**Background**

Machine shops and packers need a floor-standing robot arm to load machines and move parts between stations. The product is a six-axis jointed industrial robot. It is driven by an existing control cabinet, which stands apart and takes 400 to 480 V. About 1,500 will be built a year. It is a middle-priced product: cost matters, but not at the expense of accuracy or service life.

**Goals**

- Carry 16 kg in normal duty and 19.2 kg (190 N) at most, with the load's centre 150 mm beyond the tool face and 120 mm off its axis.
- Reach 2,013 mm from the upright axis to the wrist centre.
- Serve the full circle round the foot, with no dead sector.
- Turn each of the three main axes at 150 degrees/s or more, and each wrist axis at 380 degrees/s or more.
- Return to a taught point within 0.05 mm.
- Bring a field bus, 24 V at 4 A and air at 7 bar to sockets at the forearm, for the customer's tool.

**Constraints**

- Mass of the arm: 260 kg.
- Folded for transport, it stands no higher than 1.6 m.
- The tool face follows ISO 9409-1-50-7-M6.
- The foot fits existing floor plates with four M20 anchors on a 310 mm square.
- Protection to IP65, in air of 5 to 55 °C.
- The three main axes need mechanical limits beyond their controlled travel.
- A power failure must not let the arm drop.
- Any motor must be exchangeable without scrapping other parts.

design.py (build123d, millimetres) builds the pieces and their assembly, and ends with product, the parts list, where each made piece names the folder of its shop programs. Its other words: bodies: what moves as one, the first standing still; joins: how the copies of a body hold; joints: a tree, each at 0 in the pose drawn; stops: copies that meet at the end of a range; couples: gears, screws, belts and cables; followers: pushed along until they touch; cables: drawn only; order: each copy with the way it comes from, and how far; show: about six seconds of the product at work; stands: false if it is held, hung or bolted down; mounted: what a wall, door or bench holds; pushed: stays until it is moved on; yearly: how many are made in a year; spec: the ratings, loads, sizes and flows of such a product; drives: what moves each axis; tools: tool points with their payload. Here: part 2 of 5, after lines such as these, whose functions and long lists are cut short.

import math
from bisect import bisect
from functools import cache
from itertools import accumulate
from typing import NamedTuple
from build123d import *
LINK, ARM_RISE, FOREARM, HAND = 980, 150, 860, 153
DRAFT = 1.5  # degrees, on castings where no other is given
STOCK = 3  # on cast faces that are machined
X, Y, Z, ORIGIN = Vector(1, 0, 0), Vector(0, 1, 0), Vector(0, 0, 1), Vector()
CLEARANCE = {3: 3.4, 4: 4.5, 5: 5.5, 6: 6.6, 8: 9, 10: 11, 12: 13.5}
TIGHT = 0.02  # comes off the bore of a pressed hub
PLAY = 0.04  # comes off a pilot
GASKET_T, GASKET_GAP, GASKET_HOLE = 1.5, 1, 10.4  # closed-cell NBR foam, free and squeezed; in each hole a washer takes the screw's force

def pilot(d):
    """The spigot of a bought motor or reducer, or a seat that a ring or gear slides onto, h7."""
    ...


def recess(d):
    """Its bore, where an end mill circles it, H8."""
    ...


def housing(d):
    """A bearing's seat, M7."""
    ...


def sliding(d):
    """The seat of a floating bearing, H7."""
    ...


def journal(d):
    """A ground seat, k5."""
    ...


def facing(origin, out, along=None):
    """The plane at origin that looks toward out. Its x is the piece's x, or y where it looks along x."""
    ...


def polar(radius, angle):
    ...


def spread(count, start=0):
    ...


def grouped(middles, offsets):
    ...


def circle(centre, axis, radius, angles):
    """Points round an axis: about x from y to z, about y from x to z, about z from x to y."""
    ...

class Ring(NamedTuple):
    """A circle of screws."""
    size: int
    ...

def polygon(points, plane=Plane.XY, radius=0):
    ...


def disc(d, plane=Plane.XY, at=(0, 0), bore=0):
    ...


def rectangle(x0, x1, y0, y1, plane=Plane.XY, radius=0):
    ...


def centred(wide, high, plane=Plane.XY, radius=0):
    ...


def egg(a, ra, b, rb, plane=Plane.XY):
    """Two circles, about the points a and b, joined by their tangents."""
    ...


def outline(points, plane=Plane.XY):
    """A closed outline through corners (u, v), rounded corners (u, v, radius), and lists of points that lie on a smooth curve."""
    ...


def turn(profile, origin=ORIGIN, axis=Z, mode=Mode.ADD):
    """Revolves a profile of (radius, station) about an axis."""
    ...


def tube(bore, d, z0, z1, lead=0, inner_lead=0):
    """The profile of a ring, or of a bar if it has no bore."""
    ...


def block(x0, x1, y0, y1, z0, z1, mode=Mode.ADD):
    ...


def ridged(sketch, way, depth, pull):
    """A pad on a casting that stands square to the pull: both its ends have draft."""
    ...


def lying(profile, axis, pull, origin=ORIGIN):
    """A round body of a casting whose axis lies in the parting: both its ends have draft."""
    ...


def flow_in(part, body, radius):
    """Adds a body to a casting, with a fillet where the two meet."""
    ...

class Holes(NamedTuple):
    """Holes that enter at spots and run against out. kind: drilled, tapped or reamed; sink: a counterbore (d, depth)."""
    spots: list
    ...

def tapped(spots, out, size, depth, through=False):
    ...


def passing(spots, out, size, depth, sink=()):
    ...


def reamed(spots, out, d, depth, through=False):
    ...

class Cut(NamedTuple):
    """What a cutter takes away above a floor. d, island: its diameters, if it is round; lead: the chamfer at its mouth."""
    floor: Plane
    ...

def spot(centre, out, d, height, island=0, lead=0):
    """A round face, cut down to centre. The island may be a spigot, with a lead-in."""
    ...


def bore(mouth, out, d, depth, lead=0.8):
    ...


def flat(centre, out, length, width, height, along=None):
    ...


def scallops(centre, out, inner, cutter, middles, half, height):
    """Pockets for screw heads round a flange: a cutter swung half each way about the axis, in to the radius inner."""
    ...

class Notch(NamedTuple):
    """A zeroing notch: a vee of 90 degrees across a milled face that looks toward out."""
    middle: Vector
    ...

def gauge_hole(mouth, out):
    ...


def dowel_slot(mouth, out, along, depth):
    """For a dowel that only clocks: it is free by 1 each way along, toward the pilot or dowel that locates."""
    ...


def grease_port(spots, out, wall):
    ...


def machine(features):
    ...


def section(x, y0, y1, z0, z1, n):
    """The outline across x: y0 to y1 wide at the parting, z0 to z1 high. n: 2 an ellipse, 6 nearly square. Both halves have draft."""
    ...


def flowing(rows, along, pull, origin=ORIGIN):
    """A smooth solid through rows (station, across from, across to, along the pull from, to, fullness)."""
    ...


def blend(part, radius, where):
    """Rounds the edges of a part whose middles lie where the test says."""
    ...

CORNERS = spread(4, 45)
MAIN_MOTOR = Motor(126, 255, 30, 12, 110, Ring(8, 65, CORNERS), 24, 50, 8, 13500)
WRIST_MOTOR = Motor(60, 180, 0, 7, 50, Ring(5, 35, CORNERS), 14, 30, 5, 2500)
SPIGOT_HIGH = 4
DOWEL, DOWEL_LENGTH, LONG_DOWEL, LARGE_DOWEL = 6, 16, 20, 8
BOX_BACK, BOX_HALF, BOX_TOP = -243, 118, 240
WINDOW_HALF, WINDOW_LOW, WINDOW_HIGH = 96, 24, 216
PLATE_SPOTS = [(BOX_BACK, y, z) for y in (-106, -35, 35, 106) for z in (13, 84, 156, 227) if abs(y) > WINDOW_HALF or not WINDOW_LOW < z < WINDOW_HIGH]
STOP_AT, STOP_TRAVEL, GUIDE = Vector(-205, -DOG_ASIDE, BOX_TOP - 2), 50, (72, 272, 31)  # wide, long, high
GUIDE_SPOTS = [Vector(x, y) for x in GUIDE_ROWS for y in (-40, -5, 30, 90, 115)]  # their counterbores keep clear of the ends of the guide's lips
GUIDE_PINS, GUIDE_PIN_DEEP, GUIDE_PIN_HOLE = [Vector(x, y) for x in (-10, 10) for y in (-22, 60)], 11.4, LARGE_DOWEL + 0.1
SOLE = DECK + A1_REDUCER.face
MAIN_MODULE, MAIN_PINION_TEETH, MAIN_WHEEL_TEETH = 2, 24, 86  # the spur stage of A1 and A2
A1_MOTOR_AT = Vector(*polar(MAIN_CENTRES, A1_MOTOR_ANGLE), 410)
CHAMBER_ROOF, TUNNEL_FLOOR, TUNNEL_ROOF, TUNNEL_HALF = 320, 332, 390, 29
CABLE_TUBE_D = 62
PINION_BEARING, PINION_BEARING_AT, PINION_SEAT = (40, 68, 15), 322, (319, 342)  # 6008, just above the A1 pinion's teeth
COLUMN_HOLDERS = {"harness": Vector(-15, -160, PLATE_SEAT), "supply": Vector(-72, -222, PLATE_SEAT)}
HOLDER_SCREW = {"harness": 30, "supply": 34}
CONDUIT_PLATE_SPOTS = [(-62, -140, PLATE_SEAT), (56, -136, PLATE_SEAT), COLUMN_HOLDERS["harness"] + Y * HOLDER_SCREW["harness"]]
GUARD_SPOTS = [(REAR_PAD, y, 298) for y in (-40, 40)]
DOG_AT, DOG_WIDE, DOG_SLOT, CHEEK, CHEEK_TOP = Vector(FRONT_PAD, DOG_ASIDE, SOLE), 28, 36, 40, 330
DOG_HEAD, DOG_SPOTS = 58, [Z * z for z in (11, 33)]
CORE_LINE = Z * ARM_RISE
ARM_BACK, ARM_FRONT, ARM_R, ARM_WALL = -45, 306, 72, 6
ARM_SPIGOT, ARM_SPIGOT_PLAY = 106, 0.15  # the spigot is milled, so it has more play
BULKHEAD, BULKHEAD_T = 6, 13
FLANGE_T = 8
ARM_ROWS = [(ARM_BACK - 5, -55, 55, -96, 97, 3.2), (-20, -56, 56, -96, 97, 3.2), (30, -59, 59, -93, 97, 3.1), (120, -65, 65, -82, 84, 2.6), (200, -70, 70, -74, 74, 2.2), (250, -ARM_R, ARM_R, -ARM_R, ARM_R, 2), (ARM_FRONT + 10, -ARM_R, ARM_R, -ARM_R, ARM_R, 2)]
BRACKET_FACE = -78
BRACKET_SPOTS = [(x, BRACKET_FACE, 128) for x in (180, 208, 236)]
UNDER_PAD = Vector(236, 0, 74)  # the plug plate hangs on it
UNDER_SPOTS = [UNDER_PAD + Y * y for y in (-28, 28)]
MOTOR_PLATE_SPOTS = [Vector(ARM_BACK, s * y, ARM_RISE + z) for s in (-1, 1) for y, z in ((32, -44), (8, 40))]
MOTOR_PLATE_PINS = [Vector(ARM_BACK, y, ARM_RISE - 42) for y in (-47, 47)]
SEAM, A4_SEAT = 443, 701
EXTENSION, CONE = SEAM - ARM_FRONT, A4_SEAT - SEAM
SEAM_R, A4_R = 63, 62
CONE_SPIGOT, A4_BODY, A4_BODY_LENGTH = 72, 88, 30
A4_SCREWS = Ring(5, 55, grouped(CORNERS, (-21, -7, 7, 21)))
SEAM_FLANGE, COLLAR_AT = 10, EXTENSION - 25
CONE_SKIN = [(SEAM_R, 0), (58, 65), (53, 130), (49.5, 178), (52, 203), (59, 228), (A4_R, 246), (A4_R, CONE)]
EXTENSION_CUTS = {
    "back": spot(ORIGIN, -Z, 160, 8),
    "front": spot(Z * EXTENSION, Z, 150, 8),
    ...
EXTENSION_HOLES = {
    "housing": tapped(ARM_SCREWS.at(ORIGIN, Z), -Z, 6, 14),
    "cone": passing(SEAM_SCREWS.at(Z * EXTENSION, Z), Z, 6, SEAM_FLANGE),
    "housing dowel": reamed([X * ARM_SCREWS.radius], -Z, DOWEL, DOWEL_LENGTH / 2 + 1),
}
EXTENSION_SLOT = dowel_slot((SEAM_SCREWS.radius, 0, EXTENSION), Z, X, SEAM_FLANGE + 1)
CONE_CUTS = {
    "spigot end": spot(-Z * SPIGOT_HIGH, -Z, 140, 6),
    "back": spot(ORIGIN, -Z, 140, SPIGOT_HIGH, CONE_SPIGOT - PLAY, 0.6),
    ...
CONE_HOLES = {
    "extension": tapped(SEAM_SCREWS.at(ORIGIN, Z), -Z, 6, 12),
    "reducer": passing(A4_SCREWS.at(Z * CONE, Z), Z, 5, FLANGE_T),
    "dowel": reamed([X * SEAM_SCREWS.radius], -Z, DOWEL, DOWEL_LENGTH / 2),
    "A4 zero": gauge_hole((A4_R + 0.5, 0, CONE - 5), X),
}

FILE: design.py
@cache
def extension_blank():
    return lying([(0, -STOCK - 1), (ARM_R - 0.5, -STOCK - 1), [(ARM_R - 0.5, 0), (69, 55), (65.5, COLLAR_AT)], (64.3, COLLAR_AT + 1.2), (SEAM_R + 0.5, EXTENSION), (SEAM_R + 0.5, EXTENSION + STOCK + 1), (0, EXTENSION + STOCK + 1)], Z, Y)


@cache
def extension_core():
    mouth, neck, floor = ARM_SPIGOT / 2 - STOCK, CONE_SPIGOT / 2 - STOCK, EXTENSION - SEAM_FLANGE - STOCK
    with BuildPart() as part:
        turn([(0, -10), (mouth, -10), (mouth, 22), (64, 32, 5), (57.5, floor, 4), (neck, floor), (neck, EXTENSION + 10), (0, EXTENSION + 10)])
    return part.part


def make_extension():
    with BuildPart() as part:
        add(extension_blank())
        add(extension_core(), mode=Mode.SUBTRACT)
        machine(EXTENSION_CUTS)
        machine([*EXTENSION_HOLES.values(), EXTENSION_SLOT])
    return part.part


@cache
def cone_blank():
    return lying([(0, -SPIGOT_HIGH - STOCK), (40, -SPIGOT_HIGH - STOCK), (SEAM_R, -STOCK), CONE_SKIN, (A4_R, CONE + STOCK + 1), (0, CONE + STOCK + 1)], Z, Y)


@cache
def cone_core():
    mouth = A4_BODY / 2 - STOCK
    with BuildPart() as part:
        turn([(0, -14), (30, -14), (30, 20), (55, 20, 5), (43.5, 178), (mouth, 215), (mouth, CONE + 10), (0, CONE + 10)])
    return part.part


def make_cone():
    with BuildPart() as part:
        add(cone_blank())
        add(cone_core(), mode=Mode.SUBTRACT)
        machine(CONE_CUTS)
        machine(CONE_HOLES)
    return part.part


# ---- Wrist body: the origin is the wrist centre
A4_RING = 9
WRIST_BACK = A4_SEAT + 2 * A4_RING - FOREARM
A4_SPIGOT = 70
A5_SEAT, A5_FACE, A5_R, A5_SPIGOT, WRIST_SIDE = 32, 86, 61, 76, -49
A5_POCKETS = (26, 78, 126, -26, -78, -126)
A5_SCREWS = Ring(5, 55, grouped(A5_POCKETS, (-6, 6)))
TRUNNION_SPIGOT, TRUNNION_SCREWS = 38, Ring(5, 25.5, spread(6, 30))
TUBE_BEARING_AT, GEAR_PASSAGE = -42, 41  # leaves the 6204 a shoulder of 3
NAME_PLATE_AT = Vector(-84, -46, 0)
GREASE_ANGLE = sum(A5_POCKETS[1:3]) / 2
# Rows: x, y from, y to, z from, z to, fullness
WRIST_ROWS = [(-136, -60, 60, -60, 60, 2), (-120, -56, 56, -55, 55, 2), (-100, -46, 46, -43, 43, 2.05), (-80, -41, 41, -35, 35, 2.3), (-55, -40, 38, -34, 34, 2.5), (-20, -39, 30, -37, 37, 2.5)]
WRIST_DRUM = [(0, WRIST_SIDE - STOCK - 1), (43, WRIST_SIDE - STOCK - 1), [(44, -48), (47, -30), (53, -8), (59, 14), (A5_R, A5_SEAT)], (A5_R, A5_SEAT + STOCK + 1), (0, A5_SEAT + STOCK + 1)]

WRIST_CUTS = {
    "back": spot(X * WRIST_BACK, -X, 140, 6),
    "pilot": bore(X * WRIST_BACK, -X, recess(A4_SPIGOT), SPIGOT_HIGH + 1),
    "bearing seat": bore(X * (TUBE_BEARING_AT - 20), -X, housing(47), 20, 0.5),
    "gear passage": bore(X * TUBE_BEARING_AT, -X, GEAR_PASSAGE, 24, 0),
    "circlip groove": spot(X * (TUBE_BEARING_AT - 14), -X, 49.5, 1.85),
    "screw pockets": scallops(X * -104, -X, 50, 40, CORNERS, 21, -104 - WRIST_BACK - FLANGE_T),
    "reducer seat": spot(Y * A5_SEAT, Y, 2 * A5_R + 3, 14),
    "reducer pilot": bore(Y * A5_SEAT, Y, A5_SPIGOT, SPIGOT_HIGH + 1),
    "trunnion seat": spot(Y * WRIST_SIDE, -Y, 96, 6),
    "trunnion pilot": bore(Y * WRIST_SIDE, -Y, TRUNNION_SPIGOT, 32),
    "reducer pockets": scallops(Y * (A5_SEAT - FLANGE_T), -Y, 50, 16, A5_POCKETS, 6, 80),
    "plate seat": flat(NAME_PLATE_AT, -Y, 52, 24, 8),
}
WRIST_HOLES = {
    "A4": passing(A4_SCREWS.at(X * WRIST_BACK, X), -X, 5, FLANGE_T),
    "A5": passing(A5_SCREWS.at(Y * A5_SEAT, Y), Y, 5, FLANGE_T),
    "trunnion": tapped(TRUNNION_SCREWS.at(Y * WRIST_SIDE, Y), -Y, 5, 13),
    **grease_port(circle(Y * 8, Y, 58.5, [GREASE_ANGLE]), circle(ORIGIN, Y, 1, [GREASE_ANGLE])[0], 25),
    "A4 zero": gauge_hole((WRIST_BACK + 5, 0, A4_R), Z),
    "A5 zero": gauge_hole((A5_R, A5_SEAT - 5, 0), X),
}


@cache
def wrist_blank():
    with BuildPart() as part:
        add(flowing(WRIST_ROWS, X, Z))
        flow_in(part, lying(WRIST_DRUM, Y, Z), 8)
        add(lying([(0, WRIST_BACK - STOCK - 1), (A4_R, WRIST_BACK - STOCK - 1), (A4_R, -133), (55, -122), (0, -100)], X, Z))
        add(ridged(rectangle(-112, -40, -10, 10, Plane.XZ.offset(30), 3), -Y, 18, Z))
    return part.part


@cache
def wrist_core():
    with BuildPart() as part:
        turn([(0, WRIST_BACK - 10), (32, WRIST_BACK - 10), (32, -112), (26, -95), (26, TUBE_BEARING_AT - 20), (18, TUBE_BEARING_AT - 20), (18, 0), (0, 0)], ORIGIN, X)
        turn([(0, WRIST_SIDE - 10), (16, WRIST_SIDE - 10), (16, -24), (33, -24, 6), (35, A5_SEAT + 10), (0, A5_SEAT + 10)], ORIGIN, Y)
    return part.part


def make_wrist_body():
    with BuildPart() as part:
        add(wrist_blank())
        add(wrist_core(), mode=Mode.SUBTRACT)
        machine(WRIST_CUTS)
        machine(WRIST_HOLES)
    return part.part


# ---- Swing frame and its belt cover: the origin is the wrist centre, the flange points to -z
BELT_DROP = 87.2  # belt 295-5M on two pulleys of 24 teeth and its idler
LOWER = -Z * BELT_DROP
CASE_INNER, BELT_FLOOR, COVER_FACE, COVER_TOP = -54, -68, -84, -98
CASE_TOP_R, CASE_LOW_R, CASE_LOW = 49, 41, -83
FORK_R, FORK_OUTER = 56, 100
A6_SEAT, A6_R, A6_SPIGOT = -117, 41, 56
A6_SCREWS = Ring(4, 36, spread(16, 11.25))
FORK_SCREWS, FORK_PINS = Ring(5, 36, grouped((90, 270), (-67.5, -40.5, -13.5, 13.5, 40.5, 67.5))), (0, 180)
FORK_PIN_DEEP = 7  # in the A5 output; the dowels are drawn out by their threads, and then the frame comes off sideways
COVER_SPOTS = [Vector(x, COVER_FACE, -41) for x in (-32, 32)]
SWING_BEARING = (65, 85, 10)  # 6813
SHAFT_BEARING, SHAFT_BEARINGS_AT = (15, 32, 9), (-26, -56)  # 6002
SWING_SEAL, SEAL_FACE = (65, 80, 5), -51  # runs on the trunnion
# A toothed idler inside the belt turns on an eccentric, which takes up 0.9 of belt or gives 0.5
IDLER, IDLER_TEETH, ECCENTRIC, TENSIONER_AT = (15, 19, 10), 22, 3, Vector(6.6, BELT_FLOOR, -50)
# Rows: y, z from, z to, x from, x to, fullness
BRIDGE_ROWS = [(-60, -119, -52, -38, 38, 2.6), (-48, -116, -60, -33, 33, 2.5), (-30, -114, -65, -28, 28, 2.3), (0, -110, -67, -22, 22, 2.1)]


def belt_room():
    with BuildSketch() as sketch:
        Circle(44)
        add(egg((0, 0), 25, (0, -BELT_DROP), 28))
        fillet(sketch.vertices().filter_by(lambda v: -45 < v.Y < -20), 9)
    return sketch.sketch


SWING_CUTS = {
    "cover face": flat((0, COVER_FACE, -37), -Y, 120, 196, 5),
    "belt room": Cut(facing(Y * BELT_FLOOR, -Y), belt_room(), BELT_FLOOR - COVER_FACE),
    "idler room": spot(TENSIONER_AT + X * ECCENTRIC, -Y, 39, BELT_FLOOR - COVER_FACE),
    "bearing seat": bore(Y * BELT_FLOOR, -Y, housing(SWING_BEARING[1]), SWING_BEARING[2] + 1, 0.5),
    "seal seat": bore(Y * (BELT_FLOOR + SWING_BEARING[2] + 1), -Y, SWING_SEAL[1], SWING_SEAL[2] + 4, 0.5),
    "shaft seat": bore(LOWER + Y * BELT_FLOOR, -Y, housing(SHAFT_BEARING[1]), SHAFT_BEARINGS_AT[0] - BELT_FLOOR, 0.5),
    "gear passage": bore(LOWER + Y * SHAFT_BEARINGS_AT[0], -Y, 30, 22, 0),
    "circlip groove": spot(LOWER + Y * (SHAFT_BEARINGS_AT[1] - SHAFT_BEARING[2]), -Y, 33.7, 1.3),
    "reducer seat": spot(Z * A6_SEAT, -Z, 2 * A6_R + 6, 8),
    "reducer pilot": bore(Z * A6_SEAT, -Z, A6_SPIGOT, 7),
    "gear room": bore(Z * (A6_SEAT + 7), -Z, 32, 20, 0),
    "fork face": flat((0, A5_FACE - 11, -46), Z, 120, 22, 104),
}
SWING_HOLES = {
    "cover": tapped(COVER_SPOTS, -Y, 5, 11),
    "tensioner": tapped([TENSIONER_AT], -Y, 5, 10.5),
    **grease_port([(-A6_R, -5, -99)], -X, 29),
    "A5 zero": gauge_hole((FORK_R, (A5_FACE + FORK_OUTER) / 2 + 0.7, 0), X),
    "A6 zero": gauge_hole((A6_R + 0.5, 0, A6_SEAT + 6), X),
    "A6": tapped(A6_SCREWS.at(Z * A6_SEAT, Z), -Z, 4, 10.5),
    "A5": passing(FORK_SCREWS.at(Y * FORK_OUTER, Y), Y, 5, FORK_OUTER - A5_FACE, (10, 6)),
    "dowels": reamed(circle(Y * FORK_OUTER, Y, FORK_SCREWS.radius, FORK_PINS), Y, DOWEL, FORK_OUTER - A5_FACE, True),
}


def belt_case(inset, y):
    return egg((0, 0), CASE_TOP_R - inset, (0, CASE_LOW), CASE_LOW_R - inset, Plane.XZ.offset(-y))


@cache
def swing_blank():
    with BuildPart() as part:
        with BuildPart() as fork:
            side = outline([(FORK_OUTER, 70), (FORK_OUTER, A6_SEAT + 2, 70), (0, A6_SEAT + 2), (0, -86), (A5_FACE + 1.5, -86, 42), (A5_FACE + 1.5, 70)], Plane.YZ)
            extrude(side, 60, both=True, taper=DRAFT)
            extrude(egg((0, 0), FORK_R, (0, -135), 34, Plane.XZ), 110, dir=Y, mode=Mode.INTERSECT)
            blend(fork, 4, lambda p: abs(p.X) > 20 and p.Y > 5 and abs(p.Z + 9) > 1)
        add(ridged(disc(92, Plane.XZ.offset(STOCK - A5_FACE)), Y, 11, X))
        add(ridged(belt_case(0, CASE_INNER), -Y, CASE_INNER - COVER_FACE + STOCK + 1, X))
        add(ridged(egg((0, 0), SWING_SEAL[1] / 2 + 5, (0, TENSIONER_AT.Z), 16, Plane.XZ.offset(-SEAL_FACE)), -Y, 10, X))
        add(lying([(0, A6_SEAT - STOCK), (A6_R, A6_SEAT - STOCK), [(A6_R, -108), (39, -98), (30, -84), (21, -72)], (12, -67), (0, -64)], Z, X))
        add(flowing(BRIDGE_ROWS, Y, X))
    return part.part


def make_swing_frame():
    with BuildPart() as part:
        add(swing_blank())
        machine(SWING_CUTS)
        machine(SWING_HOLES)
    return part.part


COVER_WALL, COVER_FALL, COVER_RIM = 3.5, 3, COVER_FACE + STOCK - 1
COVER_CUTS = {"rim": flat((0, COVER_FACE - GASKET_GAP, -37), Y, 120, 196, STOCK + GASKET_GAP)}
COVER_HOLES = {"screws": passing([Vector(p.X, COVER_TOP, p.Z) for p in COVER_SPOTS], -Y, 5, COVER_FACE - GASKET_GAP - COVER_TOP, (13, 7))}


@cache
def cover_shell():
    with BuildPart() as part:
        loft([belt_case(0, COVER_RIM), belt_case(2.5, COVER_TOP)])
        extrude(polygon([(-60, 0), (60, 0), (60, COVER_TOP + 1.3 * COVER_FALL), (0, COVER_TOP + 0.1), (-60, COVER_TOP + 1.3 * COVER_FALL)], Plane.XY.offset(-150)), 220, dir=Z, mode=Mode.INTERSECT)
        blend(part, 5, lambda p: p.Y < COVER_TOP + 4 and abs(p.X) > 5)
    return part.part


@cache
def cover_hollow():
    with BuildPart() as part:
        loft([belt_case(COVER_WALL + 0.5, COVER_RIM), belt_case(COVER_WALL + 2.5, COVER_TOP + COVER_FALL + COVER_WALL)])
        fillet(part.edges().group_by(Axis.Y)[0], 2)
        for p in COVER_SPOTS:
            extrude(egg((p.X, p.Z), 10, (1.5 * p.X, p.Z), 10.1, Plane.XZ.offset(-COVER_TOP)), 17, dir=Y, taper=3, mode=Mode.SUBTRACT)
    return part.part


def cover_blank():
    return cover_shell() - cover_hollow()


def make_belt_cover():
    with BuildPart() as part:
        add(cover_blank())
        machine(COVER_CUTS)
        machine(COVER_HOLES)
    return part.part


class Key(NamedTuple):
    """Parallel key, DIN 6885. sunk: its depth in the shaft."""
    width: float
    height: float
    length: float
    sunk: float

    def reach(self, shaft):
        """From the axis to the floor of the hub's keyway."""
        return shaft / 2 - self.sunk + self.height + 0.2


SMALL_KEY, FLAT_KEY = Key(3, 3, 8, 1.8), Key(5, 3, 10, 1.4)  # the flat key sits high, for the thin walls of the tubes
MOTOR_SHOULDER = 4
BACKLASH = 0.04  # off each gear: 0.05 of lost motion at full reach


def motor_key(motor):
    return Key(motor.key, min(motor.key, 7), motor.shaft_length - 10, min(motor.key, 7) * 0.6)


def key_slot(key, shaft, station):
    """The key's seat, on the +x side of a shaft along z."""
    with BuildSketch() as sketch:
        SlotOverall(key.length, key.width)
    return Cut(facing((shaft / 2 - key.sunk, 0, station), X, Z), sketch.sketch, key.sunk + 1)


def keyway(key, shaft, z0, z1):
    block(0, key.reach(shaft), -key.width / 2, key.width / 2, z0, z1, Mode.SUBTRACT)


def flank(module, teeth, radius, backlash):
    """Half the angle of a 20 degree involute tooth at a radius."""
    pitch, pressure = module * teeth / 2, math.radians(20)
    there = math.acos(min(1, pitch * math.cos(pressure) / radius))
    return math.degrees((math.pi * module / 2 - backlash) / (2 * pitch) + math.tan(pressure) - pressure - math.tan(there) + there)


def tooth_gaps(module, teeth, plane):
    """The gaps of a spur gear that has a tooth on +x."""
    pitch, half = module * teeth / 2, 180 / teeth
    root, foot = pitch - 1.25 * module, pitch - 0.85 * module
    side = [(r, half - flank(module, teeth, r, BACKLASH)) for r in (foot, pitch, pitch + 1.1 * module)]
    with BuildSketch() as gap:
        with BuildLine():
            for s in (-1, 1):
                ThreePointArc(*[polar(r, s * a) for r, a in side])
                Line(polar(root, 0.6 * s * side[0][1]), polar(foot, s * side[0][1]))
            Line(*[polar(root, 0.6 * s * side[0][1]) for s in (-1, 1)])
            Line(*[polar(side[-1][0], s * side[-1][1]) for s in (-1, 1)])
        make_face()
    return Sketch([plane * gap.face().rotate(Axis.Z, a) for a in spread(teeth, half)])


def cut_teeth(module, teeth, z0, z1):
    extrude(tooth_gaps(module, teeth, Plane.XY.offset(z0)), z1 - z0, dir=Z, mode=Mode.SUBTRACT)


def tip(module, teeth):
    return module * (teeth + 2) / 2


def shaft_seat(motor):
    """How much of a hub lies on a motor's shaft: an end screw draws it against the shoulder."""
    return motor.shaft_length - MOTOR_SHOULDER + 0.5


class Pinion(NamedTuple):
    """hub: its diameter, and that of each further step with the station where it begins."""
    length: float
    face: float
    hub: float
    steps: tuple = ()

    @property
    def profile(self):
        r, b, seat, start, hub = tip(MAIN_MODULE, MAIN_PINION_TEETH), MAIN_MOTOR.shaft / 2, shaft_seat(MAIN_MOTOR), self.length - self.face, self.hub / 2
        outside = [(hub - 0.5, 0), (hub, 0.5)]
        for d, z in self.steps:
            outside += [(outside[-1][0], z - 2), (d / 2, z)]
        return [(b + 0.5, 0), *outside, (outside[-1][0], start), (r - 0.5, start), (r, start + 0.5), (r, self.length - 0.5), (r - 0.5, self.length), (PINION_ROOM / 2, self.length), (PINION_ROOM / 2, seat), (b, seat), (b, 0.5)]


PINION_ROOM = 31
PINION_JOURNAL = [A1_MOTOR_AT.Z - MOTOR_SHOULDER - PINION_BEARING_AT - z for z in (PINION_BEARING[2], 0)]
A1_PINION, A2_PINION = Pinion(109, 109 - PINION_JOURNAL[1], 39, ((journal(PINION_BEARING[0]), PINION_JOURNAL[0]),)), Pinion(58, 18, 40)


def main_pinion(pinion):
    with BuildPart() as part:
        turn(pinion.profile)
        keyway(motor_key(MAIN_MOTOR), MAIN_MOTOR.shaft, 0, shaft_seat(MAIN_MOTOR))
        cut_teeth(MAIN_MODULE, MAIN_PINION_TEETH, pinion.length - pinion.face, pinion.length)
    return part.part


def make_a1_pinion():
    return main_pinion(A1_PINION)


def make_a2_pinion():
    return main_pinion(A2_PINION)


# The wheel is hobbed last, from steel of 30 HRC, so no quench distorts it. Its flanks bear 490 MPa at rated torque and 780 at peak; they last at 780.
A1_WHEEL_AT, A2_WHEEL_AT = SOLE + 12, 4
MAIN_WHEEL_FACE, MAIN_WHEEL_WEB, MAIN_WHEEL_BORE = 16, 8, 74
MAIN_WHEEL_SCREWS = Ring(6, 45, spread(6))
MAIN_WHEEL_R = tip(MAIN_MODULE, MAIN_WHEEL_TEETH)
MAIN_WHEEL_PROFILE = [(MAIN_WHEEL_BORE / 2 + 0.5, 0), (MAIN_WHEEL_R - 0.5, 0), (MAIN_WHEEL_R, 0.5), (MAIN_WHEEL_R, MAIN_WHEEL_FACE - 0.5), (MAIN_WHEEL_R - 0.5, MAIN_WHEEL_FACE), (72, MAIN_WHEEL_FACE), (68, MAIN_WHEEL_WEB), (MAIN_WHEEL_BORE / 2, MAIN_WHEEL_WEB), (MAIN_WHEEL_BORE / 2, 0.5)]
MAIN_WHEEL_HOLES = passing(MAIN_WHEEL_SCREWS.at(Z * MAIN_WHEEL_WEB, Z), Z, 6, MAIN_WHEEL_WEB)


def make_main_wheel():
    with BuildPart() as part:
        turn(MAIN_WHEEL_PROFILE)
        machine([MAIN_WHEEL_HOLES])
        cut_teeth(MAIN_MODULE, MAIN_WHEEL_TEETH, 0, MAIN_WHEEL_FACE)
    return part.part


# Belts: HTD 5M. Those of A4 and A5 are 275 long, on 22 and 36 teeth.
BELT_PITCH, BELT_WIDTH, BELT_BACK = 5, 9, 1.5
GROOVE_R, GROOVE_DEEP, TOOTH_TIP_R = 1.65, 2.25, 0.5
MOTOR_PULLEY_TEETH, TUBE_PULLEY_TEETH, WRIST_PULLEY_TEETH = 22, 36, 24
MOTOR_OFFSET, BELT_SETTING = 64, 4  # each side motor slides by this: inward to take its belt, outward to tighten it with a pull of 150 N
PULLEY_FACE, PULLEY_RIM, RIM_HIGH = BELT_WIDTH + 2, 2, 2.5

# Stations along the forearm, from A3
MOTOR_PLATE_T, SLIDE_T, SPACER_T = 10, 6, 48
PLATE_FACE = ARM_BACK - MOTOR_PLATE_T
BELTS_AT = {"A4": -27, "A5": -42}
A4_TUBE_AT, A5_TUBE_AT, A6_SHAFT_AT = -14, -50, -68
A4_END, A5_END, A6_END = 30, 20, 10  # diameters of the three shafts' ends
A4_TUBE, A5_TUBE, A6_BAR = (25, 32), (14.5, 23), 11
A4_BEARING, A5_BACK_BEARING, A5_FRONT_BEARING, A6_BEARING = (30, 47, 9), (20, 37, 9), (20, 47, 14), (10, 15, 4)  # 6906, 6904, 6204, 6700
A6_FLANGE = (16.5, 0.8)  # the rear 6700 is flanged, and holds the A6 shaft against the front bearing
A6_FRONT_BEARING = (10, 22, 6)  # 6900, in the face of the A5 tube's mitre gear: 94 N at the rated torque, 75,000 h at full speed
SUPPORT_RING = (A5_END, 28, 2)  # DIN 988: the shoulder of the 6204's inner ring
SMALL_BEVEL_BACK, BIG_BEVEL_BACK, BEVEL_NOSE = 23, -TUBE_BEARING_AT, 11
BIG_BEVEL_SEAT, BIG_BEVEL_KEY = SMALL_BEVEL_BACK + A6_FRONT_BEARING[2], 36  # from the apex
A4_INPUT_AT, A5_TUBE_END = A4_SEAT - A4_BODY_LENGTH - 2, FOREARM - BIG_BEVEL_SEAT - 0.5
# Only the 6204 locates the A5 tube. Its 6904 slides in the A4 wheel, and its needle bearing floats, so the forearm may grow and stray by 1.
# With that third bearing, and four for the A6 shaft, the two first whirl at 6,600 rpm; they run at 3,580 and 5,250.
NEEDLE_BEARING, NEEDLE_RACE, NEEDLE_AT = (26, 34, 16), (22, 26, 20), A4_SEAT + 6  # NK 26/16 on its hardened inner ring
SLEEVE, REAMED_DEEP = (10.2, 11, 190), 200
SLEEVES_AT = (A5_TUBE_AT - A6_FLANGE[1] + A6_BEARING[2], FOREARM - BIG_BEVEL_SEAT - SLEEVE[2])
A6_MIDDLE_BEARINGS = (SLEEVES_AT[0] + SLEEVE[2], SLEEVES_AT[1] - A6_BEARING[2])
LOCK_NUT, LOCK_NUT_PITCH, LOCK_NUT_THREAD = (A5_END, 32, 6), 1, 8.5  # KM 4


class Shaft(NamedTuple):
    """A long shaft of drawn stock. steps: each diameter with its two stations. All stations count from its back end."""
    bore: float
    steps: tuple
    key: Key
    end: float
    keys: tuple
    seat: tuple = ()  # reamed into both ends: diameter, depth

    @property
    def length(self):
        return self.steps[-1][2]

    @property
    def profile(self):
        b, n, outside = self.bore / 2, self.length, [(d / 2, z) for d, z0, z1 in self.steps for z in (z0, z1)]
        (r0, _), (r1, _) = outside[0], outside[-1]
        outside = [(r0 - 0.5, 0), (r0, 0.5), *outside[1:-1], (r1, n - 0.5), (r1 - 0.5, n)]
        if not self.seat:
            lead = 0.5 * bool(b)
            return list(dict.fromkeys([(b, lead), (b + lead, 0), *outside, (b + lead, n), (b, n - lead)]))
        p, deep = self.seat[0] / 2, self.seat[1]
        return [(p + 0.3, 0), *outside, (p + 0.3, n), (p, n - 0.3), (p, n - deep), (b, n - deep), (b, deep), (p, deep), (p, 0.3)]

    @property
    def slots(self):
        return [key_slot(self.key, self.end, z) for z in self.keys]


def shaft_from(start, bore, steps, key, end, keys, seat=()):
    """steps: each diameter with the station on the forearm where it ends."""
    stations = [0, *(round(x - start, 2) for d, x in steps)]
    return Shaft(bore, tuple((d, a, b) for (d, x), a, b in zip(steps, stations, stations[1:])), key, end, tuple(x - start for x in keys), seat)


A4_SHAFT = shaft_from(A4_TUBE_AT, A4_TUBE[0], [(journal(A4_END), BULKHEAD + A4_BEARING[2]), (A4_TUBE[1], A4_INPUT_AT), (journal(A4_END), A4_SEAT - 5)], FLAT_KEY, A4_END, (BULKHEAD - 10, A4_INPUT_AT + 14))
A5_SHAFT = shaft_from(A5_TUBE_AT, A5_TUBE[0], [(A5_END, A5_TUBE_AT + LOCK_NUT_THREAD + 1.5 * LOCK_NUT_PITCH), (pilot(A5_END), BELTS_AT["A4"] + A5_BACK_BEARING[2]), (A5_TUBE[1], NEEDLE_AT - 2), (journal(NEEDLE_RACE[0]), NEEDLE_AT - 2 + NEEDLE_RACE[2]),
                                               (NEEDLE_RACE[0] - 0.1, FOREARM - BIG_BEVEL_BACK - A5_FRONT_BEARING[2] - SUPPORT_RING[2]), (journal(A5_END), A5_TUBE_END)], FLAT_KEY, A5_END, (BELTS_AT["A5"] + 7, FOREARM - BIG_BEVEL_KEY), (A6_BEARING[1], REAMED_DEEP))
A6_SHAFT = shaft_from(A6_SHAFT_AT, 0, [(A6_END, A6_MIDDLE_BEARINGS[0] + A6_BEARING[2]), (A6_BAR, A6_MIDDLE_BEARINGS[1]), (A6_END, FOREARM - BEVEL_NOSE)], SMALL_KEY, A6_END, (A6_SHAFT_AT + 8, FOREARM - 17))


def nose_thread(station, out):
    """For the screw that holds a small mitre gear on its shaft."""
    return tapped([Z * station], out, 4, 10)


A6_SHAFT_THREAD = nose_thread(A6_SHAFT.length, Z)


def keyed_shaft(profile, slots):
    with BuildPart() as part:
        turn(profile)
        machine(slots)
    return part.part


def make_a4_tube():
    return keyed_shaft(A4_SHAFT.profile, A4_SHAFT.slots)


def make_a5_tube():
    return keyed_shaft(A5_SHAFT.profile, A5_SHAFT.slots)


def make_a6_shaft():
    return keyed_shaft(A6_SHAFT.profile, [*A6_SHAFT.slots, A6_SHAFT_THREAD])


def make_spacer_sleeve():
    with BuildPart() as part:
        extrude(disc(SLEEVE[1], bore=SLEEVE[0]), SLEEVE[2])
    return part.part


# The two short shafts of the wrist, with stations from the apex of their bevel gears
PULLEY_AT, PULLEY_SEAT, PULLEY_LENGTH = 70, 12, PULLEY_RIM + PULLEY_FACE
BEVEL_SHAFT_END = PULLEY_AT + PULLEY_LENGTH - 0.5
BEVEL_SHAFT_STEPS = [(journal(A6_END), BEVEL_NOSE, SMALL_BEVEL_BACK), (journal(SHAFT_BEARING[0]), SMALL_BEVEL_BACK, SHAFT_BEARING[2] - SHAFT_BEARINGS_AT[0]), (19, SHAFT_BEARING[2] - SHAFT_BEARINGS_AT[0], -SHAFT_BEARINGS_AT[1]), (journal(SHAFT_BEARING[0]), -SHAFT_BEARINGS_AT[1], PULLEY_AT), (PULLEY_SEAT - PLAY, PULLEY_AT, BEVEL_SHAFT_END)]
BEVEL_SHAFT_PROFILE = [(0, BEVEL_NOSE), *[p for k, (d, a, b) in enumerate(BEVEL_SHAFT_STEPS) for p in ([(d / 2 - 0.4, a), (d / 2, a + 0.4)] if k < 2 else [(d / 2, a)]) + ([(d / 2, b - 0.4), (d / 2 - 0.4, b)] if k > 2 else [(d / 2, b)])], (0, BEVEL_SHAFT_END)]
BEVEL_SHAFT_KEYS = [(A6_END, 17), (PULLEY_SEAT, PULLEY_AT + 6)]
BEVEL_SHAFT_SLOTS = [key_slot(SMALL_KEY, d, z) for d, z in BEVEL_SHAFT_KEYS]
BEVEL_SHAFT_THREADS = [tapped([Z * BEVEL_SHAFT_END], Z, 5, 10), nose_thread(BEVEL_NOSE, -Z)]


def make_bevel_shaft():
    return keyed_shaft(BEVEL_SHAFT_PROFILE, BEVEL_SHAFT_SLOTS + BEVEL_SHAFT_THREADS)


def pulley_r(teeth):
    return round(teeth * BELT_PITCH / math.tau - 0.57, 2)


def grooves(teeth, floor, height):
    """Round grooves between rounded tips."""
    centre, tips = pulley_r(teeth) - GROOVE_DEEP + GROOVE_R, GROOVE_R + TOOTH_TIP_R
    land, air = centre + TOOTH_TIP_R, tips + 2
    with BuildSketch() as sketch:
        with BuildLine():
            ThreePointArc((centre, -GROOVE_R), (centre - GROOVE_R, 0), (centre, GROOVE_R))
            for s in (-1, 1):
                TangentArc((centre, s * GROOVE_R), (land, s * tips), tangent=X)
            Polyline((land, tips), (land, air), (land + 4, air), (land + 4, -air), (land, -air), (land, -tips))
        make_face()
    return Cut(Plane.XY.offset(floor), Sketch([sketch.face().rotate(Axis.Z, a) for a in spread(teeth)]), height)


class Pulley(NamedTuple):
    """Along z: hub, rim, teeth. hub: each diameter with the station where it ends; room: the wider mouth of the bore, and its depth."""
    teeth: int
    shaft: float
    key: Key
    hub: tuple
    length: float
    room: tuple = ()
    tight: float = 0

    @property
    def start(self):
        return (self.hub[-1][1] if self.hub else 0) + PULLEY_RIM

    @property
    def profile(self):
        r, b, n, start = pulley_r(self.teeth), (self.shaft - self.tight) / 2, self.length, self.start
        steps = [*self.hub, (2 * round(r + RIM_HIGH, 1), start)]
        hub = [(d / 2, z) for (d, z1), z0 in zip(steps, (0, *(z for d, z in steps))) for z in (z0, z1)]
        mouth = [(self.room[0] / 2 + 0.4, n), (self.room[0] / 2, n - 0.4), (self.room[0] / 2, n - self.room[1]), (b, n - self.room[1])] if self.room else [(b, n)]
        return [(b + 0.5, 0), *hub, (r, start), (r, n - 0.5), (r - 0.5, n), *mouth, (b, 0.5)]

    @property
    def grooves(self):
        return grooves(self.teeth, self.start, self.length - self.start)


def motor_pulley(axis, length):
    rim = BELTS_AT[axis] - 1 - PULLEY_RIM - (PLATE_FACE - SLIDE_T + MOTOR_SHOULDER)
    return Pulley(MOTOR_PULLEY_TEETH, WRIST_MOTOR.shaft, motor_key(WRIST_MOTOR), ((26, rim),), length, (19.5, length - shaft_seat(WRIST_MOTOR)))

A4_PULLEY, MOTOR_PULLEY = motor_pulley("A4", 40), motor_pulley("A5", 28)
A4_WHEEL_LENGTH, TUBE_PULLEY_LENGTH = BULKHEAD - BELTS_AT["A4"] + 1, BELTS_AT["A4"] - BELTS_AT["A5"] + 1
A4_WHEEL = Pulley(TUBE_PULLEY_TEETH, A4_END, FLAT_KEY, ((36, 4), (44, A4_WHEEL_LENGTH - PULLEY_LENGTH)), A4_WHEEL_LENGTH, (sliding(A5_BACK_BEARING[1]), A5_BACK_BEARING[2] + 3), TIGHT)
TUBE_PULLEY = Pulley(TUBE_PULLEY_TEETH, A5_END + TIGHT, FLAT_KEY, ((26.5, TUBE_PULLEY_LENGTH - PULLEY_LENGTH),), TUBE_PULLEY_LENGTH)
WRIST_PULLEY = Pulley(WRIST_PULLEY_TEETH, PULLEY_SEAT, SMALL_KEY, (), PULLEY_LENGTH)
RIM_D = 2 * max(r for r, z in WRIST_PULLEY.profile)


def toothed(pulley):
    with BuildPart() as part:
        turn(pulley.profile)
        keyway(pulley.key, pulley.shaft, 0, pulley.length)
        machine([pulley.grooves])
    return part.part


def make_a4_pulley():
    return toothed(A4_PULLEY)


def make_motor_pulley():
    return toothed(MOTOR_PULLEY)


def make_a4_wheel():
    return toothed(A4_WHEEL)


def make_tube_pulley():
    return toothed(TUBE_PULLEY)


def make_wrist_pulley():
    return toothed(WRIST_PULLEY)


def make_pulley_rim():
    with BuildPart() as part:
        extrude(disc(RIM_D, bore=CLEARANCE[5]), PULLEY_RIM)
    return part.part


# ---- Other turned and milled pieces
TRUNNION_END, CLIP_AT = 69, SHAFT_BEARING[2] - SHAFT_BEARINGS_AT[1]
TRUNNION_GROOVE = (33.7, CLIP_AT, 1.3)  # DIN 472, 32
# The 6813 is the floating bearing of A5: it is pressed into the swing frame, and the trunnion slides into it.
TRUNNION_PROFILE = [(15, 23.5), ((TRUNNION_SPIGOT - PLAY) / 2 - 0.8, 23.5), ((TRUNNION_SPIGOT - PLAY) / 2, 24.3), ((TRUNNION_SPIGOT - PLAY) / 2, -WRIST_SIDE), (SWING_BEARING[0] / 2 - 0.8, -WRIST_SIDE), (pilot(SWING_BEARING[0]) / 2, 0.8 - WRIST_SIDE), (pilot(SWING_BEARING[0]) / 2, TRUNNION_END - 2), (34.5, TRUNNION_END - 2), (34.5, TRUNNION_END), (SHAFT_BEARING[1] / 2 + 0.5, TRUNNION_END), (housing(SHAFT_BEARING[1]) / 2, TRUNNION_END - 0.5), (housing(SHAFT_BEARING[1]) / 2, -SHAFT_BEARINGS_AT[0]), (15, -SHAFT_BEARINGS_AT[0])]
TRUNNION_HOLES = passing(TRUNNION_SCREWS.at(Z * TRUNNION_END, Z), Z, 5, TRUNNION_END + WRIST_SIDE, (10, 6))


def make_trunnion():
    d, at, width = TRUNNION_GROOVE
    with BuildPart() as part:
        turn(TRUNNION_PROFILE)
        turn(tube(0, d, at, at + width), mode=Mode.SUBTRACT)
        machine([TRUNNION_HOLES])
    return part.part


CABLE_TUBE_LOW, CABLE_TUBE_BORE, CABLE_TUBE_OUTSIDE, CABLE_TUBE_SEAT = 194, 56, 65, CABLE_TUBE_D + 0.09
CABLE_TUBE_LENGTH, CABLE_TUBE_STEP = TUNNEL_FLOOR - CABLE_TUBE_LOW, CHAMBER_ROOF - CABLE_TUBE_LOW
CABLE_TUBE_TRACK = (6, 26)  # hardened where the lip seal runs
CABLE_TUBE_PROFILE = [(CABLE_TUBE_BORE / 2 + 1.5, 0), (CABLE_TUBE_OUTSIDE / 2 - 1, 0), (CABLE_TUBE_OUTSIDE / 2, 3), (CABLE_TUBE_OUTSIDE / 2, CABLE_TUBE_STEP), (CABLE_TUBE_SEAT / 2, CABLE_TUBE_STEP), (CABLE_TUBE_SEAT / 2, CABLE_TUBE_LENGTH - 1), (CABLE_TUBE_D / 2 - 0.5, CABLE_TUBE_LENGTH), (CABLE_TUBE_BORE / 2 + 1.5, CABLE_TUBE_LENGTH), (CABLE_TUBE_BORE / 2, CABLE_TUBE_LENGTH - 1.5), (CABLE_TUBE_BORE / 2, 1.5)]


def make_cable_tube():
    with BuildPart() as part:
        turn(CABLE_TUBE_PROFILE)
    return part.part


# Tool flange, ISO 9409-1-50-7-M6
FLANGE_D, FLANGE_RECESS, FLANGE_CIRCLE, FLANGE_THICK, FLANGE_PILOT = 63, 31.5, 50, 9, 20
FLANGE_SCREWS = Ring(4, 21, spread(8, 22.5))
FLANGE_PROFILE = [(0, -3), (FLANGE_PILOT / 2 - 0.5, -3), ((FLANGE_PILOT - PLAY) / 2, -2.5), ((FLANGE_PILOT - PLAY) / 2, 0), (FLANGE_D / 2, 0), (FLANGE_D / 2, FLANGE_THICK - 0.5), (FLANGE_D / 2 - 0.5, FLANGE_THICK), (FLANGE_RECESS / 2 + 0.3, FLANGE_THICK), (FLANGE_RECESS / 2, FLANGE_THICK - 0.3), (FLANGE_RECESS / 2, FLANGE_THICK - 5), (0, FLANGE_THICK - 5)]
FLANGE_HOLES = {
    "tool": tapped(circle(Z * FLANGE_THICK, Z, FLANGE_CIRCLE / 2, spread(8)[1:]), Z, 6, FLANGE_THICK, True),
    "pin": reamed(circle(Z * FLANGE_THICK, Z, FLANGE_CIRCLE / 2, [0]), Z, 6, FLANGE_THICK, True),
    "reducer": passing(FLANGE_SCREWS.at(Z * FLANGE_THICK, Z), Z, 4, FLANGE_THICK, (8, 4.5)),
}


def make_tool_flange():
    with BuildPart() as part:
        turn(FLANGE_PROFILE)
        machine(FLANGE_HOLES)
    return part.part


# The motor plate lies like the arm housing, with its origin on the forearm's axis at the housing's back face
WRIST_MOTORS = {"A4": MOTOR_OFFSET, "A5": -MOTOR_OFFSET, "A6": 0}
SIDE_MOTORS = ("A4", "A5")
SLIDE_SPOTS = [(0, z) for z in (-37, 37)]
SPACER_PILOT, PULLEY_HOLE = 44, 46
ON_BACK = CORE_LINE + X * ARM_BACK
MOTOR_PLATE_CUTS = {
    "spacer pilot": bore((-MOTOR_PLATE_T, 0, 0), -X, SPACER_PILOT, MOTOR_PLATE_T + 1, 0.5),
    **{f"{name} pulley hole": bore((-MOTOR_PLATE_T, math.copysign(MOTOR_OFFSET - 1, WRIST_MOTORS[name]), 0), -X, PULLEY_HOLE, MOTOR_PLATE_T + 1, 0.5) for name in SIDE_MOTORS},
}
MOTOR_PLATE_HOLES = {
    "A6 motor": tapped(WRIST_MOTOR.screws.at(-X * MOTOR_PLATE_T, X), -X, 5, MOTOR_PLATE_T, True),
    "slides": tapped([(-MOTOR_PLATE_T, WRIST_MOTORS[name] + y, z) for name in SIDE_MOTORS for y, z in SLIDE_SPOTS], -X, 5, MOTOR_PLATE_T, True),
    "housing": passing([p - ON_BACK - X * MOTOR_PLATE_T for p in MOTOR_PLATE_SPOTS], -X, 6, MOTOR_PLATE_T),
    "dowel": reamed([MOTOR_PLATE_PINS[0] - ON_BACK - X * MOTOR_PLATE_T], -X, DOWEL, MOTOR_PLATE_T, True),
}
MOTOR_PLATE_SLOT = dowel_slot(MOTOR_PLATE_PINS[1] - ON_BACK - X * MOTOR_PLATE_T, -X, Y, MOTOR_PLATE_T + 1)


def motor_plate_outline():
    return Face(Plane(ORIGIN, x_dir=X, z_dir=Y) * section(0, *ARM_ROWS[0][1:]))


def make_motor_plate():
    with BuildPart() as part:
        extrude(motor_plate_outline(), MOTOR_PLATE_T, dir=-X)
        machine(MOTOR_PLATE_CUTS)
        machine([*MOTOR_PLATE_HOLES.values(), MOTOR_PLATE_SLOT])
    return part.part


# The A6 motor stands back on a spacer round its coupling, whose clamp screw is reached through a plugged hole
COUPLING_D, COUPLING_LENGTH, COUPLING_HUB = 32, 46, 15
COUPLING_AT, CLAMP_ASIDE, CLAMP_IN = A5_TUBE_AT - A6_FLANGE[1] - COUPLING_LENGTH, 11, 6
ACCESS_THREAD = tapped([(-CLAMP_ASIDE, -WRIST_MOTOR.side / 2, PLATE_FACE - COUPLING_AT - CLAMP_IN)], -Y, 10, 20, True)
SPACER_CUTS = {
    "spigot": spot(ORIGIN, -Z, 120, SPIGOT_HIGH, SPACER_PILOT - PLAY, 0.5),
    "bore": spot(-Z * (SPIGOT_HIGH + 1), Z, 38, SPACER_T + SPIGOT_HIGH + 1),
    "motor pilot": bore(Z * SPACER_T, Z, WRIST_MOTOR.pilot, SPIGOT_HIGH, 0.5),
}
SPACER_HOLES = passing(WRIST_MOTOR.screws.at(Z * SPACER_T, Z), Z, 5, SPACER_T)


def spacer_outline():
    return centred(WRIST_MOTOR.side, WRIST_MOTOR.side, radius=WRIST_MOTOR.side / 10)


def make_motor_spacer():
    with BuildPart() as part:
        extrude(spacer_outline(), SPACER_T, dir=Z)
        extrude(spacer_outline(), SPIGOT_HIGH, dir=-Z)
        machine([*SPACER_CUTS.values(), SPACER_HOLES, ACCESS_THREAD])
    return part.part


# The idler's eccentric, with its origin on the floor of the belt room under the idler
TENSIONER_FOOT, TENSIONER_HIGH, TENSIONER_FLATS = 4.5, 17, 13
TENSIONER_PROFILE = [(0, 0), (IDLER[1] / 2 - 0.5, 0), (IDLER[1] / 2 - 0.5, TENSIONER_FOOT), (journal(IDLER[0]) / 2, TENSIONER_FOOT), (journal(IDLER[0]) / 2, TENSIONER_HIGH - 0.4), (IDLER[0] / 2 - 0.4, TENSIONER_HIGH), (0, TENSIONER_HIGH)]
TENSIONER_CUTS = [flat((0, s * (TENSIONER_FLATS / 2 + 4), TENSIONER_FOOT + IDLER[2]), Z, 22, 8, TENSIONER_HIGH - TENSIONER_FOOT - IDLER[2]) for s in (-1, 1)]
TENSIONER_HOLE = passing([(-ECCENTRIC, 0, TENSIONER_HIGH)], Z, 5, TENSIONER_HIGH)


def make_tensioner():
    with BuildPart() as part:
        turn(TENSIONER_PROFILE)
        machine([*TENSIONER_CUTS, TENSIONER_HOLE])
    return part.part


# The trailing stop of A1: the dog takes the slider along, until it meets the buffer on a crush sleeve at 187 degrees either way.
# The sleeve bears the drive's peak torque unharmed. Under a blow at full speed it folds, and is changed.
DOG_PROUD, DOG_DROP, DOG_HALF = 28, 15, (DOG_WIDE - 0.1) / 2
DOG_CHAMFERS = {s: Notch(Vector(-DOG_SLOT, s * DOG_HALF, DOG_HEAD / 2), Y * s, Z, DOG_HEAD + 12, 7) for s in (-1, 1)}  # clear the slot's round corners
DOG_HOLES = passing([p + X * DOG_PROUD for p in DOG_SPOTS], X, 10, DOG_PROUD + DOG_SLOT, (18, 11))
SLIDER, FINGER = (44, 50, 18), (28, 18, 41)  # wide, long, high
SLIDER_PLAY, GUIDE_FLOOR, GUIDE_SLOT = 0.4, 5, FINGER[0] + 2
CRUSH_SLEEVE, CRUSH_FOOT, CRUSH_HIGH, SLEEVE_BUFFER = (18, 22, 59), 6, 19, 4
CRUSH_THREAD = tapped([ORIGIN], -Z, 6, CRUSH_FOOT, True)
CRUSH_PROFILE = [(0, 0), (CRUSH_SLEEVE[1] / 2 - 0.5, 0), (CRUSH_SLEEVE[1] / 2, 0.5), (CRUSH_SLEEVE[1] / 2, CRUSH_SLEEVE[2]), (CRUSH_SLEEVE[0] / 2, CRUSH_SLEEVE[2]), (CRUSH_SLEEVE[0] / 2, CRUSH_FOOT), (0, CRUSH_FOOT)]
# The slider's two rails reach past the sleeves, and run under the guide's lips. It goes in through an end well, which its sleeve then closes.
SLIDER_CUTS = [Cut(facing((0, s * (FINGER[1] + SLIDER[1]) / 2, SLIDER[2]), -Z), centred(GUIDE_SLOT, SLIDER[1], radius=5.2), SLIDER[2]) for s in (-1, 1)]
TRACK_WIDE, TRACK_HIGH, TRACK_HALF = SLIDER[0] + 2 * SLIDER_PLAY, SLIDER[2] + SLIDER_PLAY, STOP_TRAVEL + FINGER[1] / 2 + SLEEVE_BUFFER + CRUSH_SLEEVE[2]
WELL = SLIDER[1] + 6
WELL_AT = TRACK_HALF - WELL / 2
GUIDE_CUTS = {
    "slot": flat(Z * GUIDE_FLOOR, Z, GUIDE_SLOT, 2 * TRACK_HALF, GUIDE[2] - GUIDE_FLOOR),
    **{f"well {k + 1}": Cut(facing((0, s * WELL_AT, GUIDE_FLOOR), Z), centred(TRACK_WIDE, WELL, radius=5.2), GUIDE[2] - GUIDE_FLOOR) for k, s in enumerate((-1, 1))},
    "track": Cut(facing(Z * GUIDE_FLOOR, Z), centred(TRACK_WIDE, 2 * WELL_AT), TRACK_HIGH),
}
GUIDE_HOLES = {
    "screws": passing([p + Z * GUIDE[2] for p in GUIDE_SPOTS], Z, 6, GUIDE[2], (11, 6.5)),
    "dowels": reamed(GUIDE_PINS, -Z, GUIDE_PIN_HOLE, GUIDE_FLOOR, True),
    **{f"sleeve {k + 1}": passing([(0, s * GUIDE[1] / 2, CRUSH_HIGH)], Y * s, 6, GUIDE[1] / 2 - TRACK_HALF) for k, s in enumerate((-1, 1))},
}


def dog_outline():
    return outline([(-DOG_SLOT, 0, 1), (0, 0, 9), (0, -DOG_DROP, 2), (DOG_PROUD, -DOG_DROP, 2), (DOG_PROUD, DOG_HEAD - 1, 10), (-DOG_SLOT, DOG_HEAD - 1, 1)], Plane.XZ)


def make_stop_dog():
    with BuildPart() as part:
        extrude(dog_outline(), DOG_HALF, both=True)
        machine([*DOG_CHAMFERS.values(), DOG_HOLES])
    return part.part


def make_stop_slider():
    with BuildPart() as part:
        extrude(centred(*SLIDER[:2], radius=2), SLIDER[2], dir=Z)
        extrude(centred(*FINGER[:2], radius=2), FINGER[2], dir=Z)
        machine(SLIDER_CUTS)
    return part.part


def make_stop_guide():
    with BuildPart() as part:
        extrude(centred(*GUIDE[:2], radius=4), GUIDE[2], dir=Z)
        machine(GUIDE_CUTS)
        machine(GUIDE_HOLES)
    return part.part


def make_crush_sleeve():
    with BuildPart() as part:
        turn(CRUSH_PROFILE)
        machine([CRUSH_THREAD])
    return part.part


# ---- Sheet metal: each piece lies on z = 0 with its flat face
class Leg(NamedTuple):
    """A flange bent through 90 degrees, up or down, from the edge start to end (the sheet lies on its left). holes: along, height over the underside, d."""
    start: tuple
    end: tuple
    up: int
    height: float
    holes: tuple = ()


class Sheet(NamedTuple):
    t: float
    corners: list
    holes: list
    windows: tuple = ()
    legs: tuple = ()


def bent(sheet):
    t = sheet.t
    with BuildPart() as part:
        extrude(outline(sheet.corners), t, dir=Z)
        for leg in sheet.legs:
            a, b = Vector(leg.start), Vector(leg.end)
            along = (b - a).normalized()
            out, low, high = along.cross(Z), *((0, t) if leg.up > 0 else (t, 0))
            side = outline([(-1, low), (2 * t, low, 2 * t), (2 * t, leg.height), (t, leg.height), (t, high, t), (-1, high)], Plane(a, x_dir=out, z_dir=-along))
            extrude(side, (b - a).length, dir=along)
            machine([Holes([a + along * s + out * 2 * t + Z * z], out, d, t) for s, z, d in leg.holes])
        machine([Holes([Vector(x, y, t)], Z, d, t) for x, y, d in sheet.holes])
        for window in sheet.windows:
            extrude(rectangle(*window[:4], radius=window[4]), t, dir=Z, mode=Mode.SUBTRACT)
    return part.part


BRACKET_T = 3
HOLDER_SEAT, HOLDER_WIDTH, HOLDER_COLLAR, CONDUIT = 35, 28, 8, {"harness": 43, "supply": 53}
CONDUIT_PLATE = Sheet(BRACKET_T, [(-100, -124, 6), (-100, -268, 12), (35, -256, 30), (76, -220, 30), (76, -122, 6)], [(*tuple(p)[:2], CLEARANCE[6]) for p in CONDUIT_PLATE_SPOTS[:2]] + [(p.X, p.Y + s * HOLDER_SCREW[k], CLEARANCE[6]) for k, p in COLUMN_HOLDERS.items() for s in (-1, 1)])
# Both conduits leave their holders in the sector that the link arm never enters, between the two buffers of A3
SHELF, SHELF_WIDE = 104, 30
ARM_HOLDERS = {"harness": Vector(222, -99, SHELF), "supply": Vector(301, -111, SHELF)}
SHELF_BACK, SHELF_FRONT, SHELF_EDGE = BRACKET_FACE - 2 * BRACKET_T, 344, ARM_HOLDERS["supply"].Y - SHELF_WIDE / 2
TAB = (166, 250)
STRAP_SPOTS = [Vector(SHELF_FRONT + 2 * BRACKET_T, ARM_HOLDERS["supply"].Y, z) for z in (23, 39)]
ARM_BRACKET = Sheet(BRACKET_T, [(156, SHELF_BACK, 4), (156, SHELF_BACK - SHELF_WIDE, 4), (244, SHELF_BACK - SHELF_WIDE, 6), (256, SHELF_EDGE, 6), (SHELF_FRONT, SHELF_EDGE), (SHELF_FRONT, SHELF_EDGE + SHELF_WIDE), (290, SHELF_EDGE + SHELF_WIDE, 6), (278, SHELF_BACK, 6)],
                    [(p.X + s * HOLDER_SCREW[k], p.Y, CLEARANCE[6]) for k, p in ARM_HOLDERS.items() for s in (-1, 1)],
                    legs=(Leg((TAB[1], SHELF_BACK), (TAB[0], SHELF_BACK), 1, 140 - SHELF, [(TAB[1] - x, z - SHELF, CLEARANCE[6]) for x, y, z in BRACKET_SPOTS]),
                          Leg((SHELF_FRONT, SHELF_EDGE), (SHELF_FRONT, SHELF_EDGE + SHELF_WIDE), -1, 14 - SHELF, [(p.Y - SHELF_EDGE, p.Z - SHELF, CLEARANCE[6]) for p in STRAP_SPOTS])))
SOCKET_THREAD = 20
PLUG_PLATE_SOCKETS = [(-58, 28), (-8, 28), (46, 42)]
PLUG_PLATE_TOP, HANGER = UNDER_PAD.Z - 2 * BRACKET_T, (40, -40)
PLUG_PLATE = Sheet(BRACKET_T, [(-124, 14, 4), (-86, 0, 10), (74, 0, 8), (74, PLUG_PLATE_TOP, 8), (-124, PLUG_PLATE_TOP, 4)], [(p.Y, p.Z, CLEARANCE[6]) for p in STRAP_SPOTS] + [(y, z, SOCKET_THREAD + 0.5) for y, z in PLUG_PLATE_SOCKETS],
                   legs=(Leg(*[(y, PLUG_PLATE_TOP) for y in HANGER], -1, UNDER_PAD.X - 12 - SHELF_FRONT, [(HANGER[0] - p.Y, p.X - SHELF_FRONT, CLEARANCE[6]) for p in UNDER_SPOTS]),))
GUARD_T, GUARD_TOP = 3, 396
CABLE_GUARD = Sheet(GUARD_T, [(-60, 288, 4), (60, 288, 4), (60, GUARD_TOP), (-60, GUARD_TOP)], [(y, z, CLEARANCE[6]) for x, y, z in GUARD_SPOTS], legs=(Leg((60, GUARD_TOP), (-60, GUARD_TOP), 1, 42),))
# Connector plate, gasket and resolver board
PANEL_T = 2
PANEL_FACE = BOX_BACK - GASKET_GAP - PANEL_T
PANEL_OUTLINE = [(-BOX_HALF + 2, 3, 6), (BOX_HALF - 2, 3, 6), (BOX_HALF - 2, BOX_TOP - 3, 6), (-BOX_HALF + 2, BOX_TOP - 3, 6)]
PANEL_SCREW_HOLES = [(y, z, CLEARANCE[5]) for x, y, z in PLATE_SPOTS]
POWER_AT, POWER_SCREWS = (-66, 120), [(a * 16, b * 65) for a in (-1, 1) for b in (-1, 1)]  # housing of size 24 B
PANEL_SOCKETS = [(-20, z) for z in (192, 150, 108, 66)]
BOARD_AT, BOARD_SIZE, BOARD_T, BOARD_HOLE, STANDOFF = (46, 120), (90, 160), 1.6, 3.2, 10
RESOLVER_SOCKETS, DATA_SOCKET = [(26, y) for y in range(-55, 56, 22)], (-24, 60)
EARTH_AT, EARTH_STUD, BONDED_SEAL = (-66, 35), (5, 16), (5.7, 10, 1)  # a screw from outside, with a seal under its head
BOARD_SPOTS = [(a * (BOARD_SIZE[0] / 2 - 5), b * (BOARD_SIZE[1] - 10) / 6) for a in (-1, 1) for b in (-3, -1, 1, 3)]
CONNECTOR_PLATE = Sheet(PANEL_T, PANEL_OUTLINE, PANEL_SCREW_HOLES + [(y, z, SOCKET_THREAD + 0.5) for y, z in PANEL_SOCKETS] + [(POWER_AT[0] + y, POWER_AT[1] + z, CLEARANCE[4]) for y, z in POWER_SCREWS] + [(BOARD_AT[0] + y, BOARD_AT[1] + z, 4.2) for y, z in BOARD_SPOTS] + [(*EARTH_AT, CLEARANCE[EARTH_STUD[0]])],
                        [(POWER_AT[0] - 17, POWER_AT[0] + 17, POWER_AT[1] - 54, POWER_AT[1] + 54, 3)])
GASKET = Sheet(GASKET_T, PANEL_OUTLINE, [(y, z, GASKET_HOLE) for x, y, z in PLATE_SPOTS], [(-WINDOW_HALF, WINDOW_HALF, WINDOW_LOW, WINDOW_HIGH, 12)])


# The slide of a side motor, and the belt cover's gasket
SLIDE_HALF, SLIDE_EAR = WRIST_MOTOR.side / 2, (11, 45)
MOTOR_SLIDE = Sheet(SLIDE_T, [(s * x, s * y, 4) for s in (-1, 1) for x, y in ((SLIDE_HALF, -SLIDE_HALF), (SLIDE_HALF, SLIDE_HALF), (SLIDE_EAR[0] + 5, SLIDE_HALF), SLIDE_EAR, (-SLIDE_EAR[0], SLIDE_EAR[1]), (-SLIDE_EAR[0] - 5, SLIDE_HALF))], [(0, 0, WRIST_MOTOR.pilot + 0.4)],
                    [(x - BELT_SETTING - 3, x + BELT_SETTING + 3, y - 3, y + 3, 2.9) for x, y in SLIDE_SPOTS])
SLIDE_THREADS = tapped(WRIST_MOTOR.screws.at(Z * SLIDE_T, Z), Z, 5, SLIDE_T, True)


def case_corners(inset):
    """The belt case's outline as four rounded corners, from the top on the -x side, anticlockwise."""
    lean = math.asin((CASE_LOW_R - CASE_TOP_R) / CASE_LOW)
    top, low = CASE_TOP_R - inset, CASE_LOW_R - inset
    corner = lambda side, z, r: (round(side * (top + z * math.sin(lean)) / math.cos(lean), 1), z, r - 0.5)
    return [corner(-1, top, top), corner(-1, CASE_LOW - low, low), corner(1, CASE_LOW - low, low), corner(1, top, top)]


def gasket_window():
    """It follows the cover's rim, and goes round the two screw bosses."""
    (a, b, c, d), boss, z = case_corners(COVER_WALL + 1.5), COVER_SPOTS[1].X - 8, COVER_SPOTS[1].Z
    wall = lambda high: round(c[0] + (d[0] - c[0]) * (high - c[1]) / (d[1] - c[1]), 1)
    right = [(wall(z - 8), z - 8, 2), (boss, z - 8, 6), (boss, z + 8, 6), (wall(z + 8), z + 8, 2)]
    return [a, *[(-x, v, r) for x, v, r in right[::-1]], b, c, *right, d]


COVER_GASKET = Sheet(GASKET_T, case_corners(0.3), [(p.X, p.Z, GASKET_HOLE) for p in COVER_SPOTS])


def make_cover_gasket():
    with BuildPart() as part:
        add(bent(COVER_GASKET))
        extrude(outline(gasket_window()), GASKET_T, dir=Z, mode=Mode.SUBTRACT)
    return part.part


# The arm housing's bearing retainer, and its belt hatch with the gasket
def plate_corners(size, radius):
    return [(a * size[0] / 2, b * size[1] / 2, radius) for a, b in ((-1, -1), (1, -1), (1, 1), (-1, 1))]
